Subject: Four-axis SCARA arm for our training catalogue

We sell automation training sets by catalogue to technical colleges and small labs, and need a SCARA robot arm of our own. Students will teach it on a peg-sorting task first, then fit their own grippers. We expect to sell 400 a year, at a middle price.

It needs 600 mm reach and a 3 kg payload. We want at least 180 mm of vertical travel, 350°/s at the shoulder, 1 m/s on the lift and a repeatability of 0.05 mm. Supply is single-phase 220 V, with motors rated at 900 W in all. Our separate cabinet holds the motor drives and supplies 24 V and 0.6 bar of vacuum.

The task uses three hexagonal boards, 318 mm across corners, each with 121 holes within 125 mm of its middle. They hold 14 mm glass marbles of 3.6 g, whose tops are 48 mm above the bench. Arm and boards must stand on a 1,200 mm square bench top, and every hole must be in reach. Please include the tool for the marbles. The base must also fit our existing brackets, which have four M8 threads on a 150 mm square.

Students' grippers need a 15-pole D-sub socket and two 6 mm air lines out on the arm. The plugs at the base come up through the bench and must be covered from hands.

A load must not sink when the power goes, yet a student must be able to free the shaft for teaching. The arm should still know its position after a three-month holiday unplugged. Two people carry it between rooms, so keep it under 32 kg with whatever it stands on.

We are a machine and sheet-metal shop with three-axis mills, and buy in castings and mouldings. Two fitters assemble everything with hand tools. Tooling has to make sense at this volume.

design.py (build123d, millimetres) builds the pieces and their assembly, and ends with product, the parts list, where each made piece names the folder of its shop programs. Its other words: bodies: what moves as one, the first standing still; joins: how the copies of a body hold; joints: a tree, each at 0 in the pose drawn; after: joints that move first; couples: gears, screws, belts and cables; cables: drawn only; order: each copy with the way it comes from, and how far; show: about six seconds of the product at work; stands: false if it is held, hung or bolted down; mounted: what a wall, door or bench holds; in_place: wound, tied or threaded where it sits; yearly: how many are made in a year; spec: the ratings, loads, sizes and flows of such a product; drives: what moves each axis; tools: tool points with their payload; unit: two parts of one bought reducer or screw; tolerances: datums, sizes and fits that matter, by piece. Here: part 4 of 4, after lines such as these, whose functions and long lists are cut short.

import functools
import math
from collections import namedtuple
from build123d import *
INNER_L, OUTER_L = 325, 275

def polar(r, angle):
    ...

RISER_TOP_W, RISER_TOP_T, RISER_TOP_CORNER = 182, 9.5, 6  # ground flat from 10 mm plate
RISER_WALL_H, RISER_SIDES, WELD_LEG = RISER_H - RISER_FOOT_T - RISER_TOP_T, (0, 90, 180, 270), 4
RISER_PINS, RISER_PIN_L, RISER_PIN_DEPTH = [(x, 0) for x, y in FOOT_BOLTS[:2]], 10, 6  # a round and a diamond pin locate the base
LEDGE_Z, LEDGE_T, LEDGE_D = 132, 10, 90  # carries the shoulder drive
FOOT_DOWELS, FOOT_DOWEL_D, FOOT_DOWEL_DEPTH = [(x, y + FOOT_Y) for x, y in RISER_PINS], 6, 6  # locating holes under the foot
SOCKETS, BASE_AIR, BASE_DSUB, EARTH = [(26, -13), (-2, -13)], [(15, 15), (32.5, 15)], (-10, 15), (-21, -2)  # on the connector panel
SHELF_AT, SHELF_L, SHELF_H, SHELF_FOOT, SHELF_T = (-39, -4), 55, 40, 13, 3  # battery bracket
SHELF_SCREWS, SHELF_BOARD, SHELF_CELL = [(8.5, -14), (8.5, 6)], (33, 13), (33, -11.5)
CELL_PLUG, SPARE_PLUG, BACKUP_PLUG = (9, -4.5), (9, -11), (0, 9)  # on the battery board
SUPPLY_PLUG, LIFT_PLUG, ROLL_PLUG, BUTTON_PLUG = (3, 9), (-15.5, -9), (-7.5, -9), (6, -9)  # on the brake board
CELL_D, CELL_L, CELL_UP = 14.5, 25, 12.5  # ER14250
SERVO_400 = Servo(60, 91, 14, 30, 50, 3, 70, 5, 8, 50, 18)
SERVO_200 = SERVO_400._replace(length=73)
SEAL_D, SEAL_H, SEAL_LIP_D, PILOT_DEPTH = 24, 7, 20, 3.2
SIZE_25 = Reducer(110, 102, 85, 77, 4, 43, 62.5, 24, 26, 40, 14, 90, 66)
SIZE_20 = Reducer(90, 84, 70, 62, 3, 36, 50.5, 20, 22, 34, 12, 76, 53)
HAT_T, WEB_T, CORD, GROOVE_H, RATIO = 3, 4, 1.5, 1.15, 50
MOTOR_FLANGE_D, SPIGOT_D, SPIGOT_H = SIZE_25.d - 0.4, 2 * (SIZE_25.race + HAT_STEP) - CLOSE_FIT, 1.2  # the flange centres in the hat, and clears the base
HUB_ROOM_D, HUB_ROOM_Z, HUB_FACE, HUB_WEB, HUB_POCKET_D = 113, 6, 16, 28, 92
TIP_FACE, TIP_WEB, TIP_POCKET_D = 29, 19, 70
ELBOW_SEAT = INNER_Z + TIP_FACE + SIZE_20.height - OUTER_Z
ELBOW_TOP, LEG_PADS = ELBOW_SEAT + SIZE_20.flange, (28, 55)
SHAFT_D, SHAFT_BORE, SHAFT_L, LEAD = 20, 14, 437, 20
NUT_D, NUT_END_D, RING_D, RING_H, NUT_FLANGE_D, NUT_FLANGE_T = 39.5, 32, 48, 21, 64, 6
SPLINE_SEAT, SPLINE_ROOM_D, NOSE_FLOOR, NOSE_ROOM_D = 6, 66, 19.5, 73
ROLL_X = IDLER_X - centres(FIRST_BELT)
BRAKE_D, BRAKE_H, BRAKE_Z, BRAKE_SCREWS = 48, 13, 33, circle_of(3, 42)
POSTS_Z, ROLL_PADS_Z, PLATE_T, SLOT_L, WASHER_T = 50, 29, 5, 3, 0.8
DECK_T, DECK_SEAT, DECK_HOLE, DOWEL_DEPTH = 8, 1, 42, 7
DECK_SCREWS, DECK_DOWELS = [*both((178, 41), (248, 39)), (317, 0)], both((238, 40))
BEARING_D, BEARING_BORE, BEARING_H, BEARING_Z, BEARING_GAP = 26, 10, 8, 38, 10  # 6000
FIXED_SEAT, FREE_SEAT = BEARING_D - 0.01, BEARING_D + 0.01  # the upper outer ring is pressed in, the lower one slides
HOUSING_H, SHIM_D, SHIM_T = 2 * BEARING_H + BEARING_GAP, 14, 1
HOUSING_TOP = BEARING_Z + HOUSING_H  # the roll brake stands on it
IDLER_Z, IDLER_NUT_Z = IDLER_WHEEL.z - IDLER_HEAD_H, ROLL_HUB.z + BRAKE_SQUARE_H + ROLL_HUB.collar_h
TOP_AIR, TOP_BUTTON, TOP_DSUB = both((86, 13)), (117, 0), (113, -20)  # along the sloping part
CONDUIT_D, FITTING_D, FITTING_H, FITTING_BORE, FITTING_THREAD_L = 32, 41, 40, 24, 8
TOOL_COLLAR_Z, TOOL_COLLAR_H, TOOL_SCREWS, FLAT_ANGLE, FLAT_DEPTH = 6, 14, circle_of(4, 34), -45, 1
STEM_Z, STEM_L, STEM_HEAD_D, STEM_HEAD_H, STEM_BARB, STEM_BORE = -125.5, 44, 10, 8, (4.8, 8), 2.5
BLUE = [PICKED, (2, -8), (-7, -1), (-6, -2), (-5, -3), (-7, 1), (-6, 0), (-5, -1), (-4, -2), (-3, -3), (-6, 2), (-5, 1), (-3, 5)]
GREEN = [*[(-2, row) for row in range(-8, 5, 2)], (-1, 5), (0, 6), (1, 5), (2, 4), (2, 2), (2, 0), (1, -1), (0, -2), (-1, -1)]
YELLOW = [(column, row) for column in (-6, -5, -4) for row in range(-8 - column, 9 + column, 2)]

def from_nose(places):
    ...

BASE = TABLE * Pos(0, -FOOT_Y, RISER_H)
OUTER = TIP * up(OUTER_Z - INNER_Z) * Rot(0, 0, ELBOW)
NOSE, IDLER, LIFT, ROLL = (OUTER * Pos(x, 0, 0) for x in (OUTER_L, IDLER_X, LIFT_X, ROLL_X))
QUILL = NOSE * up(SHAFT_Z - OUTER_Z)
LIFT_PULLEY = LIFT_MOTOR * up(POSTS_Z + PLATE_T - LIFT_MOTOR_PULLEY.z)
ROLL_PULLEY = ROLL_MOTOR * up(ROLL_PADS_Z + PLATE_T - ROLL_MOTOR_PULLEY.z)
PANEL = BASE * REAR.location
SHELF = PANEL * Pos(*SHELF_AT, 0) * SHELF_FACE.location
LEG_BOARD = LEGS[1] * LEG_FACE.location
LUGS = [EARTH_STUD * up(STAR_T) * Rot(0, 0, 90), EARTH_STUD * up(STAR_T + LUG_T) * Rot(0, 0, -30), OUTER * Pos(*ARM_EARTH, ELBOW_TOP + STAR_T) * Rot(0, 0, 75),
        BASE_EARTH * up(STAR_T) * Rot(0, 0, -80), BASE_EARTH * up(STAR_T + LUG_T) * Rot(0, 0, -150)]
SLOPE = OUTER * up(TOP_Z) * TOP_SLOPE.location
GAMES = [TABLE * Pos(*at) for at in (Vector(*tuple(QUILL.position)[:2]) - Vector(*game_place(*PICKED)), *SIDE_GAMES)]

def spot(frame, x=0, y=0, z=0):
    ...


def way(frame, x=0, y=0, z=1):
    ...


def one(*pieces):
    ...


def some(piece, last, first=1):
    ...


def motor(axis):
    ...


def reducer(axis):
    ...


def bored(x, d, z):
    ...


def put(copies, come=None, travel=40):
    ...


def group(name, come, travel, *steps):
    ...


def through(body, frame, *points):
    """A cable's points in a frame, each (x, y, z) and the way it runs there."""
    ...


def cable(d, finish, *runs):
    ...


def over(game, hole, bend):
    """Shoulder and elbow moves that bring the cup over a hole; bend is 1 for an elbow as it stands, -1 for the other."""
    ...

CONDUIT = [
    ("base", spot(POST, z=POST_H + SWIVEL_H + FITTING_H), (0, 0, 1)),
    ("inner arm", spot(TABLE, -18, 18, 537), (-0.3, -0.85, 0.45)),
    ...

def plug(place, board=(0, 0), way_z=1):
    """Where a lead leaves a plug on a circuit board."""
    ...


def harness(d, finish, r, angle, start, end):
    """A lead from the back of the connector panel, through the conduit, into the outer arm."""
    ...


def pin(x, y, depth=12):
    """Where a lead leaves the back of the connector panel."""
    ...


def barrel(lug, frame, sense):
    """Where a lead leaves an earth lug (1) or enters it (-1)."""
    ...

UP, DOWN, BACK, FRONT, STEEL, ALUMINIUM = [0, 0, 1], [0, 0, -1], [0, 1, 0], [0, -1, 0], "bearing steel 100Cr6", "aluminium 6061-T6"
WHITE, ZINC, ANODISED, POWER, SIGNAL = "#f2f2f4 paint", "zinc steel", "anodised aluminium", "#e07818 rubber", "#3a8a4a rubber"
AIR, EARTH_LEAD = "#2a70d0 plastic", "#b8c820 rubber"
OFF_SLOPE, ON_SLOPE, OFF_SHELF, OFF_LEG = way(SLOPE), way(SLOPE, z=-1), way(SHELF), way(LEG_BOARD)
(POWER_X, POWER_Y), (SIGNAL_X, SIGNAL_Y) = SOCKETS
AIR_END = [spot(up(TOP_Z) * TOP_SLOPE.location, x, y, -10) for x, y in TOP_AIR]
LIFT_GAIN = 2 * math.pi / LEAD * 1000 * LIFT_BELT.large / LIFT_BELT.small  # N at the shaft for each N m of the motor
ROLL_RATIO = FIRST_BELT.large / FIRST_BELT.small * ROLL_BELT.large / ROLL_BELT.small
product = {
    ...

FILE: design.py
    # Motor torque x ratio x efficiency (0.73 in the reducers, 0.87 through belts and screw); the drives limit the peaks to what reducers and belts bear.
    # The motors are rated at 3000 rpm and reach 6000; the top speeds take 3570, 5950, 4680 and 4000.
    "drives": [
        {"joint": "shoulder", "by": motor("Shoulder")[::2], "rated": round(1.27 * (RATIO + 1) * 0.73, 1), "peak": 127, "speed": 420},
        {"joint": "elbow", "by": motor("Elbow")[::2], "rated": round(0.64 * (RATIO + 1) * 0.73, 1), "peak": 56, "speed": 700},
        {"joint": "lift", "by": motor("Lift")[::2], "rated": round(0.64 * LIFT_GAIN * 0.87, 1), "peak": 600, "speed": 1300, "brake": True, "with": "roll"},
        {"joint": "roll", "by": motor("Roll")[::2], "rated": round(0.32 * ROLL_RATIO * 0.87, 1), "peak": 9, "speed": 2000, "brake": True},
    ],
    "tools": [{"on": "Ball screw spline shaft-1", "at": spot(QUILL), "payload_kg": 3}],  # at the shaft's end; the cup holds 3 N and is for the marbles
    # Supply, all from the controller's cabinet, which holds the mains fuse, the four servo drives and the two-channel stop circuit that cuts them.
    # Its cables come up through the table, under the hood, and are left out:
    #   drive 1, 220 V, 2.8 A (8.4 A peak): power socket, orange lead, shoulder motor
    #   drives 2 and 3, 220 V, 1.5 A (4.5 A peak): power socket, orange leads in the conduit, elbow and lift motors
    #   drive 4, 220 V, 1.1 A (3.3 A peak): power socket, orange lead in the conduit, roll motor
    #   5 V, 0.6 A and serial data: signal socket, green leads, the four encoders
    #   24 V, 0.5 A and the brake relay's output: signal socket, grey lead, brake board; from there to the lift brake, the roll brake and the release button
    #   3.6 V, 0.2 mA from the cell: battery board, signal socket, the encoders' backup pins
    #   earth: power socket, stud on the connector panel, screw in the base, lead in the conduit, screw on the outer arm; each motor also has an earth core
    #   user line and two air tubes: connector panel to top panel. One tube brings the vacuum from the cabinet's valve and ejector, the other is spare
    # The leads are tied to the post's tongue and to the panel's legs, and have slack in the base to draw out the connector panel with the cell; the legs' ties and most of that slack aren't drawn
    "cables": [
        {"d": CONDUIT_D, "finish": "black plastic", "through": [[body, list(point), list(along)] for body, point, along in CONDUIT]},
        cable(5, POWER, through("base", PANEL, pin(POWER_X, POWER_Y - 4)), through("base", BASE, (-20, 80, 86, 0.2, -0.8, -0.5), (0, 41, 66.5, 0, -1, 0))),
        cable(4, SIGNAL, through("base", PANEL, pin(SIGNAL_X, SIGNAL_Y)), through("base", BASE, (2, 78, 76, 0, -0.7, -0.7), (0, 35, 49, 0, -1, 0))),
        harness(4.5, POWER, 7.8, 215, [pin(POWER_X + 4, POWER_Y), (46, -15, -46, 0, 0, -1), (23, -17, -69, -1, 0, 0), (-2, -11, -40, 0.2, 0.2, 1)],
                [(-9, -17, 113, -0.3, -0.9, -0.4), (-26, -28, 93, -0.7, 0.3, -0.7), (-36, -8, 82.5, 0, 1, 0)]),
        harness(4.5, POWER, 7.8, 80, [pin(POWER_X - 4, POWER_Y), (32, -9, -43, 0.3, 0.4, -1.1), (8, -6, -86, -1, -0.2, 0), (-14, -8, -67, -0.2, 0.2, 1.2)],
                [(23, 28, 105, 0.8, 0.7, -0.3), (47, 35, 101, 1, 0.1, 0), (67, 35.5, 102.5, 1, 0, 0)]),
        harness(4.5, POWER, 7.8, 260, [pin(POWER_X, POWER_Y + 4), (46, -31, -54, 0, -0.7, -1.1), (14, -59, -84, -1, 0, 0.3), (6, -23, -28, 0.2, 0.6, 1)],
                [(16, -25, 109, 0.7, -0.7, -0.3), (44, -36, 95, 1, 0, -0.1), (106, -33, 86, 1, 0.1, -0.1), (ROLL_X + 25.5, -8, 78.5, 0, 1, 0)]),
        harness(4, SIGNAL, 7.8, 170, [pin(SIGNAL_X + 4.5, SIGNAL_Y), (-6, -43, -51, -0.2, 0, -1), (0, -22, -74, 0.6, 1.2, 0)],
                [(-19, 1, 119, -1, 0, -0.2), (-31, 0, 104.5, 0, 0, -1)]),
        harness(4, SIGNAL, 2.2, 45, [pin(SIGNAL_X - 4.5, SIGNAL_Y), (-15, -49, -54, 0.1, 0, -1.1), (-7, -24, -75, 0.2, 1.1, 0.2)],
                [(19, 5, 111, 0.9, 0.4, -0.2), (51, 26, 118, 0.9, 0.4, 0.2), (68.5, 30, 120, 1, 0, 0)]),
        harness(4, SIGNAL, 2.2, 225, [pin(SIGNAL_X, SIGNAL_Y + 4.5), (-2, -35, -62, 1, 0.1, -0.9), (16, -24, -67, 0.8, 1.1, 0.4)],
                [(15, -9, 111, 0.8, -0.5, -0.1), (47, -33, 107, 0.9, -0.3, -0.2), (95, -33, 96, 1, 0, -0.1), (138, -28, 95, 1, 0.4, 0), (ROLL_X + 24, -6.5, 94, 0, 1, 0)]),
        harness(3, "grey rubber", 7.8, 125, [pin(SIGNAL_X, SIGNAL_Y - 4.5), (-5, -23, -36, 0.4, 0, -0.9), (4, -9, -49, 0, 0.8, -0.1)],
                [(-36, 7, 111, -0.9, -0.5, -0.1), (-37, -37, 114, 0.6, -0.8, -0.2), (-15, -54, 97, 0.6, 0.4, -0.7), (*spot(OUTER.inverse() * LEG_BOARD, *plug(SUPPLY_PLUG)[:3]), 0, 1, 0)]),
        harness(5, "black rubber", 7.8, 350, [pin(*BASE_DSUB, 6), (-20, 18, -41, 0, -0.3, -1), (-19, -26, -72, 0.1, -1, 0.5), (-19, -30, -17, 0.1, 1, 0.7)],
                [(38, -18, 104, 0.8, -0.6, -0.2), (67, -40, 121, 0.9, -0.3, 0.4), (109, -29, 122, 0.9, 0.5, 0), (133, -20, 125, 1, 0.1, 0)]),
        harness(6, AIR, 7.8, 35, [pin(*BASE_AIR[0], 8), (37, 2, -66, -0.3, -1, -1), (19, -17, -75, -1.1, -0.6, 0.2), (-5, -19, -57, -0.6, 0.5, 1.1)],
                [(43, 27, 104, 0.8, 0.5, 0.1), (66, 43, 111, 0.9, 0.6, 0), (97, 43, 102, 0.8, -0.6, -0.3), (111, 22, 105, 0.3, -0.8, 0.6), (*AIR_END[0], 0.1, 0, 1)]),
        harness(6, AIR, 7.8, 305, [pin(*BASE_AIR[1], 8), (43, 3, -48, -0.1, -1, -0.9), (33, -17, -56, -1, -1, 0.1), (13, -26, -45, -1, 0.1, 1)],
                [(49, -40, 100, 0.9, -0.5, -0.1), (61, -46, 99, 1, -0.4, -0.1), (98, -41, 99, 0.7, 0.7, 0.1), (110, -22, 105, 0.3, 0.8, 0.6), (*AIR_END[1], 0.1, 0, 1)]),
        harness(2.5, EARTH_LEAD, 2.6, 135, [barrel(LUGS[4], PANEL, 1), (3, 1, -56, -0.5, 0, 1), (1, 5, -40, 0.1, 0.9, 1.2)],
                [(-17, 15, 113, -0.6, 0.7, -0.4), (-31, 44, 82, 0, 0.4, -0.9), (-28, 51, 50, -0.1, -0.3, -1), barrel(LUGS[2], OUTER, -1)]),
        cable(2.5, EARTH_LEAD, through("base", PANEL, pin(POWER_X - 4, POWER_Y - 4), (1, -33, -26, -0.8, -0.4, 0.4), (-18, -27, -10, -0.4, 0.6, 0.7), barrel(LUGS[0], PANEL, -1))),
        cable(2.5, EARTH_LEAD, through("base", PANEL, barrel(LUGS[1], PANEL, 1), (13, -5, -27, 0.4, -0.3, -1), (24, -15, -53, 0.4, 0.2, -1.2), barrel(LUGS[3], PANEL, -1))),
        cable(2, "red rubber", through("base", SHELF, (SHELF_CELL[0] + CELL_L / 2, SHELF_CELL[1], SHELF_T + CELL_UP, 1, 0, 0), (56, -8, 25, 0, 0.4, 0.9), (46, 0, 33, -0.9, 0.4, -0.2), plug(CELL_PLUG, SHELF_BOARD, -1))),
        cable(2.5, "red rubber", through("base", SHELF, plug(BACKUP_PLUG, SHELF_BOARD), (31, 10, 27, -0.2, -1, 0.3)), through("base", PANEL, (SIGNAL_X - 4, SIGNAL_Y + 4, -12, 0, 0, 1))),
        cable(2.5, "grey rubber", through("outer arm", LEG_BOARD, plug(LIFT_PLUG)), through("outer arm", OUTER, (17, -53, 63, 1, -0.1, -1), (39, -40, 40, 1, 0.6, -1), (54, -28, 27, 1, 0.9, -0.4), (61, -19.5, 25, 0.6, 0.8, 0))),
        cable(2.5, "grey rubber", through("outer arm", LEG_BOARD, plug(ROLL_PLUG)), through("outer arm", OUTER, (58, -46, 77, 1, 0.3, 0), (141, -29, 71, 1, 0.1, 0)), through("outer arm", IDLER, (*polar(BRAKE_D / 2, 215), HOUSING_TOP + 8, *polar(1, 35), 0))),
        cable(2.5, "grey rubber", through("outer arm", LEG_BOARD, plug(BUTTON_PLUG)), through("outer arm", OUTER, (29, -61, 94, 1, -0.2, 0), (100, -45, 96, 0.9, 0.5, 0.1), (131, -21, 103, 0.6, 0.8, 0.1)), through("outer arm", SLOPE, (*TOP_BUTTON, -13, 0, 0, 1))),
        # the vacuum tube loops round the shaft, and runs down its bore to the stem
        cable(6, "#e8e8dc plastic", through("outer arm", SLOPE, (*TOP_AIR[1], 20.5, 0, 0, 1)),
              through("outer arm", OUTER, (140, -12, 172, 1, 0, 0.05), (215, -11, 169, 1, -0.05, -0.1), (272, -15, 161, 1, 0.05, 0), (293, 3, 168, 0.1, 0.8, 0.6), (290, 29, 207, -0.2, 0.4, 1), (278, 43, 255, -0.1, 0.1, 1), (276, 25, 276, 0, -1, 0)),
              through("quill", QUILL, (0, 3, SHAFT_L, 0, -0.5, -1), (0, -1, SHAFT_L - 16, 0, 0, -1), (0, 0, STEM_Z + STEM_L + STEM_BARB[1], 0, 0, -1))),
    ],
    # The harness is drawn in before the connector panel and the arm cover are closed, and the cover slides along the conduit.
    "order": [
        put(one("Riser foot")),
        *[put([wall], UP, 130) for wall in some("Riser wall", 4)],
        put(one("Riser top"), UP),
        *[put([f"Weld bead-{k}", f"Weld bead-{k + 4}"], way(Rot(0, 0, angle), 1, 0, 0)) for k, angle in enumerate(RISER_SIDES, 1)],
        put(one("Riser dowel", "Diamond pin"), UP),
        put(some("Table bolt", 4), UP, 170),
        *group("base", UP, 60,
               put(one("Base")),
               *group("shoulder drive", UP, 140,
                      put(one("Motor flange")),
                      put(one("Shaft seal"), DOWN),
                      put(motor("Shoulder"), DOWN),
                      put(some("Motor screw", 4), DOWN, 110),
                      put(one("Motor key"), UP),
                      put(one("Shoulder hat O-ring"), UP),
                      put(reducer("Shoulder"), UP),
                      put(one("Wave generator washer"), UP),
                      put(one("Wave generator screw"), UP)),
               put(some("Shoulder ring screw", 12), UP, 70),
               put(some("Shoulder stop screw", 2), UP),
               put(one("Conduit post"), UP),
               put(one("Conduit swivel"), UP),
               put(one("Conduit fitting"), UP),
               *[put([copy], BACK, 80) for copy in ("Toothed washer-3", *some("Earth lug", 5, 4), "Earth screw-3")],
               {"put": one("Harness tie"), "in_place": "tied"},
               *group("connector panel", BACK, 70,
                      put(one("Connector panel")),
                      put(one("User socket"), BACK),
                      put(some("User socket screw", 2), BACK),
                      put(some("User socket nut", 2), FRONT),
                      put([*one("Power socket", "Signal socket", "Earth screw"), *some("Air fitting", 2)], BACK),
                      put([*some("Socket nut", 2), *some("Panel nut", 2), "Toothed washer-1"], FRONT),
                      *[put([copy], FRONT) for copy in (*some("Earth lug", 2), "Earth nut-1")],
                      *group("battery", FRONT, 40,
                             put(one("Battery bracket")),
                             put(some("Standoff", 2), way(SHELF, z=-1)),
                             put(one("Battery board", "Cell clip"), OFF_SHELF),
                             put([*some("Board screw", 2), "Clip screw-1"], OFF_SHELF),
                             put(one("Encoder cell"), way(SHELF, 1, 0, 0))),
                      put(some("Bracket screw", 2), BACK)),
               put(some("Panel screw", 4), BACK),
               put(one("Bottom cover"), DOWN),
               put(some("Bottom cover screw", 4), DOWN)),
        put(some("Foot bolt", 4), UP, 280),
        put(one("Shoulder output O-ring"), UP),
        *group("inner arm", UP, 130, put(one("Inner arm")), put(one("Stop buffer", "Buffer core"), DOWN), put(one("Buffer screw"), DOWN)),
        put(some("Shoulder output screw", 16), UP, 60),
        *[put([copy], UP) for copy in one("Grease plug washer", "Grease plug", "Shoulder cap")],
        put(some("Cap screw", 4), UP),
        *group("outer arm", UP, 60,
               put(one("Outer arm")),
               put(["Elbow motor O-ring-1", *some("Deck dowel", 2)], UP),
               put(motor("Elbow"), UP, 70),
               put(some("Motor screw", 8, 5), UP, 100),
               *[put([copy], UP, 100) for copy in ("Toothed washer-2", "Earth lug-3", "Earth screw-2")],
               put(["Motor key-2", "Elbow hat O-ring-1"], DOWN),
               *[put([f"Stop buffer-{k}", f"Buffer core-{k}"], DOWN) for k in (2, 3)],
               put(reducer("Elbow"), DOWN),
               put([*some("Elbow ring screw", 12), "Wave generator washer-2", *some("Buffer screw", 3, 2)], DOWN),
               put(["Wave generator screw-2", "Elbow output O-ring-1"], DOWN),
               put(one("Spline nut bearing ring", "Spline nut"), DOWN),
               put(some("Nut ring screw", 6), DOWN, 60),
               # The three belts are closed loops. Each is slipped over the free end of its small pulley; the plain large pulley then comes down into the slack loop.
               *group("roll motor", UP, 110,
                      put(one("Roll motor plate")),
                      put(motor("Roll"), UP),
                      put(some("Roll motor screw", 2), UP, 80),
                      put(one("Roll motor pulley"), DOWN),
                      put(["Set screw-1"], way(ROLL_PULLEY, 1, 0, 0)),
                      put(["Set screw-2"], way(ROLL_PULLEY, 0, 1, 0)),
                      {"put": one("Roll first belt"), "in_place": "threaded"}),
               put(some("Slot washer", 6, 3), UP, 80),
               put(some("Plate screw", 4), UP, 80),
               *group("idler shaft", UP, 110,
                      put(one("Idler shaft")),
                      put(one("Idler key"), way(IDLER, 1, 0, 0)),
                      *[put([copy], UP, 90) for copy in one("Idler large pulley", "Idler small pulley", "Shim ring")],
                      {"put": one("Roll second belt"), "in_place": "threaded"}),
               put(one("Roll nut pulley"), UP, 60),
               put(some("Roll pulley screw", 6), UP, 60),
               *group("lift motor", UP, 120,
                      put(one("Lift motor plate")),
                      put(motor("Lift"), UP),
                      put(some("Lift motor screw", 4), UP, 90),
                      put(["Motor key-3"], DOWN),
                      put(one("Lift motor pulley"), DOWN),
                      put(one("Lift brake hub"), DOWN),
                      put(some("Set screw", 4, 3), way(LIFT_PULLEY, 1, 0, 0), 50),
                      {"put": one("Lift belt"), "in_place": "threaded"},
                      put(some("Brake spacer", 2), DOWN),
                      put(one("Brake plate"), DOWN),
                      put(some("Brake plate washer", 2), DOWN),
                      put(some("Brake plate screw", 2), DOWN),
                      put(one("Lift brake", "Lift brake disc"), DOWN),
                      put(some("Brake screw", 3), DOWN)),
               put(some("Slot washer", 10, 7), UP, 100),
               put(some("Plate screw", 8, 5), UP, 100),
               *group("deck", UP, 300,
                      put(one("Nut deck")),
                      put(one("Screw nut bearing ring", "Screw nut", "Ball screw spline shaft"), UP, 250),
                      put(one("Lift nut pulley"), DOWN, 240),
                      put(some("Lift pulley screw", 6), DOWN, 240)),
               put(some("Deck screw", 5), UP, 230),
               # The shaft now runs in both nuts, and centres the screw nut while its screws are tightened.
               put(some("Nut ring screw", 12, 7), UP, 220),
               put(["Lift buffer-1"], UP, 200),
               put(["Lift buffer-2"], DOWN, 160),
               *group("idler housing", UP, 240,
                      put(one("Idler housing")),
                      put(["Idler bearing outer ring-2", "Idler bearing inner ring-2"], UP),
                      put(one("Bearing spacer", "Wave washer"), DOWN),
                      put(one("Idler bearing outer ring", "Idler bearing inner ring"), DOWN)),
               put([*some("Slot washer", 2), "Shim ring-2"], UP, 220),
               put(some("Housing screw", 2), UP, 220),
               put(one("Hub key"), way(IDLER, 1, 0, 0), 10),
               put(one("Roll brake hub"), UP, 220),
               put(one("Idler nut"), UP, 220),
               put(one("Roll brake", "Roll brake disc"), UP, 220),
               put(some("Roll brake screw", 3), UP, 220),
               # The belts are tensioned in this order, each by its slots: second roll belt, first roll belt, lift belt.
               *group("harness bracket", UP, 240,
                      put(one("Top panel")),
                      put([*some("Panel leg", 2), "Panel prop-1"], DOWN),
                      put(some("Standoff", 4, 3), way(LEG_BOARD, z=-1), 20),
                      put(["Conduit fitting-2"], UP),
                      put(one("Conduit nut"), DOWN, 120),
                      put([*some("Air fitting", 4, 3), "User socket-2", *one("Brake release button", "Button cap")], OFF_SLOPE),
                      put(some("Panel nut", 5, 3), ON_SLOPE),
                      put(some("User socket screw", 4, 3), OFF_SLOPE),
                      put(some("User socket nut", 4, 3), ON_SLOPE)),
               put([*some("Leg screw", 4), "Prop screw-1"], UP, 240),
               put(one("Brake board"), OFF_LEG),
               put(some("Board screw", 4, 3), OFF_LEG)),
        put(some("Elbow output screw", 16), DOWN, 60),
        *[put([copy], DOWN) for copy in ("Grease plug washer-2", "Grease plug-2", "Elbow cap-1")],
        put(some("Cap screw", 8, 5), DOWN),
        *group("cover", UP, 240, put(one("Arm cover")), put(some("Cover insert", 2), DOWN, 60)),
        put(some("Cover screw", 2), DOWN, 90),
        put(one("Nose cover"), DOWN, 180),
        put(some("Nose cover screw", 4), DOWN, 60),
        put(one("Stop collar"), UP),
        put(one("Collar screw, thread lock"), way(QUILL, 0, 1, 0)),
        put(one("Tool collar"), DOWN),
        put(one("Tool clamp screw, thread lock"), way(QUILL, *polar(1, FLAT_ANGLE), 0)),
        *group("tool", DOWN, 20, put(one("Cup stem")), put(one("Stem nut"), UP), put(one("Tool sleeve"), UP), put(one("Suction cup"), DOWN)),
        *[{"put": [f"Tool screw-{k}"], "path": [[0, 0, 24], [3 * v for v in Vector(spot(QUILL, x, y)) - QUILL.position]]} for k, (x, y) in enumerate(TOOL_SCREWS, 1)],
        *group("hood", BACK, 80, put(one("Hood back")), put(["Hood side-1"], [1, 0, 0]), put(["Hood side-2"], [-1, 0, 0]), put(["Hood cheek-1"], [-1, 0, 0]), put(["Hood cheek-2"], [1, 0, 0])),
        put(some("Hood screw", 4), UP),
        *[step for k, (colour, places, come) in enumerate((("Blue", BLUE, FRONT), ("Green", GREEN, [1, 0, 0]), ("Yellow", YELLOW, [-1, 0, 0])), 1)
          for step in group(f"game {k}", come, 320, put([f"Game board-{k}"]), put(some(f"{colour} marble", len(places)), UP))],
    ],
    "show": [
        {"move": {"lift": 100}, "seconds": 0.5},
        {"move": {**over(GAMES[1], GREEN[-4], 1), "roll": 120}, "seconds": 1.1},
        {"move": {"lift": 0}, "seconds": 0.4},
        {"move": {"lift": 100}, "seconds": 0.4},
        {"move": {**over(GAMES[2], YELLOW[4], 1), "roll": -240}, "seconds": 1.6},
        {"move": {"lift": 0}, "seconds": 0.4},
        {"move": {"lift": 100}, "seconds": 0.4},
        {"move": {"shoulder": 0, "elbow": 0, "roll": 0}, "seconds": 1.1},
        {"move": {"lift": 0}, "seconds": 0.5},
    ],
    # The Oldham hubs take up what the motors' pilots lie off the reducers' axes.
    "tolerances": {
        "Base": {"general": "ISO 2768-mK", "features": [{"at": [SIZE_25.d / 2, 0, LEDGE_Z + 10], "size": "H7", "ra": 1.6}, *[{"at": [x, y, FOOT_DOWEL_DEPTH / 2], "size": "H7"} for x, y in FOOT_DOWELS]]},
        "Inner arm": {"general": "ISO 2768-mK", "features": [bored(0, SIZE_25.out_d, HUB_FACE - 5), bored(INNER_L, SIZE_20.out_d, TIP_FACE + 1)]},
        "Riser top": {"general": "ISO 2768-mK", "features": [{"at": [x, y, RISER_TOP_T - 3], "size": "H7", "position": 0.05} for x, y in RISER_PINS]},
        "Motor flange": {"general": "ISO 2768-mK", "datums": [[SIZE_25.ring_pcd / 2, 0, SIZE_25.flange], [SPIGOT_D / 2, 0, SIZE_25.flange + SPIGOT_H / 2]],
                         "features": [{"at": [SPIGOT_D / 2, 0, SIZE_25.flange + SPIGOT_H / 2], "size": "js6", "ra": 1.6}, {**bored(0, SERVO_400.pilot, PILOT_DEPTH / 2), "position": 0.03},
                                      {**bored(0, SEAL_D, PILOT_DEPTH + SEAL_H / 2), "size": "H8"}]},
        "Outer arm": {"general": "ISO 2768-mK", "features": [bored(0, SIZE_20.d, ELBOW_SEAT - 5), {**bored(0, SERVO_200.pilot, ELBOW_TOP - 2), "position": 0.04}, bored(OUTER_L, RING_D, SPLINE_SEAT + 5),
                                                             *[{"at": [x, y, POSTS_Z - 3], "size": "H7", "position": 0.03} for x, y in DECK_DOWELS]]},
        "Idler shaft": {"general": "ISO 2768-mK", "features": [{"at": [BEARING_BORE / 2, 0, BEARING_Z + BEARING_H / 2 - IDLER_Z], "size": "js6", "ra": 0.8}]},
        "Idler housing": {"general": "ISO 2768-mK", "features": [{"at": [d / 2, 0, z], "size": "JS7", "ra": 1.6} for d, z in ((FREE_SEAT, BEARING_H / 2), (FIXED_SEAT, HOUSING_H - BEARING_H / 2))]},
        "Nut deck": {"general": "ISO 2768-mK", "features": [{"at": [x, y, DECK_T / 2], "size": "H7", "position": 0.05} for x, y in from_nose(DECK_DOWELS[:1])]},
    },
    "stands": False,
    # Riser and hood are screwed to the table; the game boards only lie on it
    "mounted": ["Riser foot-1", *some("Table bolt", 4), *some("Hood side", 2), *some("Hood screw", 4), *some("Game board", 3)],
    "spec": {"grams": 27600, "volts": 220, "watts": 900, "mates": [["Base-1", "holes 150"]],
             "flows": [{"of": "air", "bar": 0.6, "in": spot(QUILL, z=STEM_Z - 8), "out": spot(QUILL, z=STEM_Z + STEM_L + STEM_BARB[1] - 1), "bore": STEM_BORE}]},
}
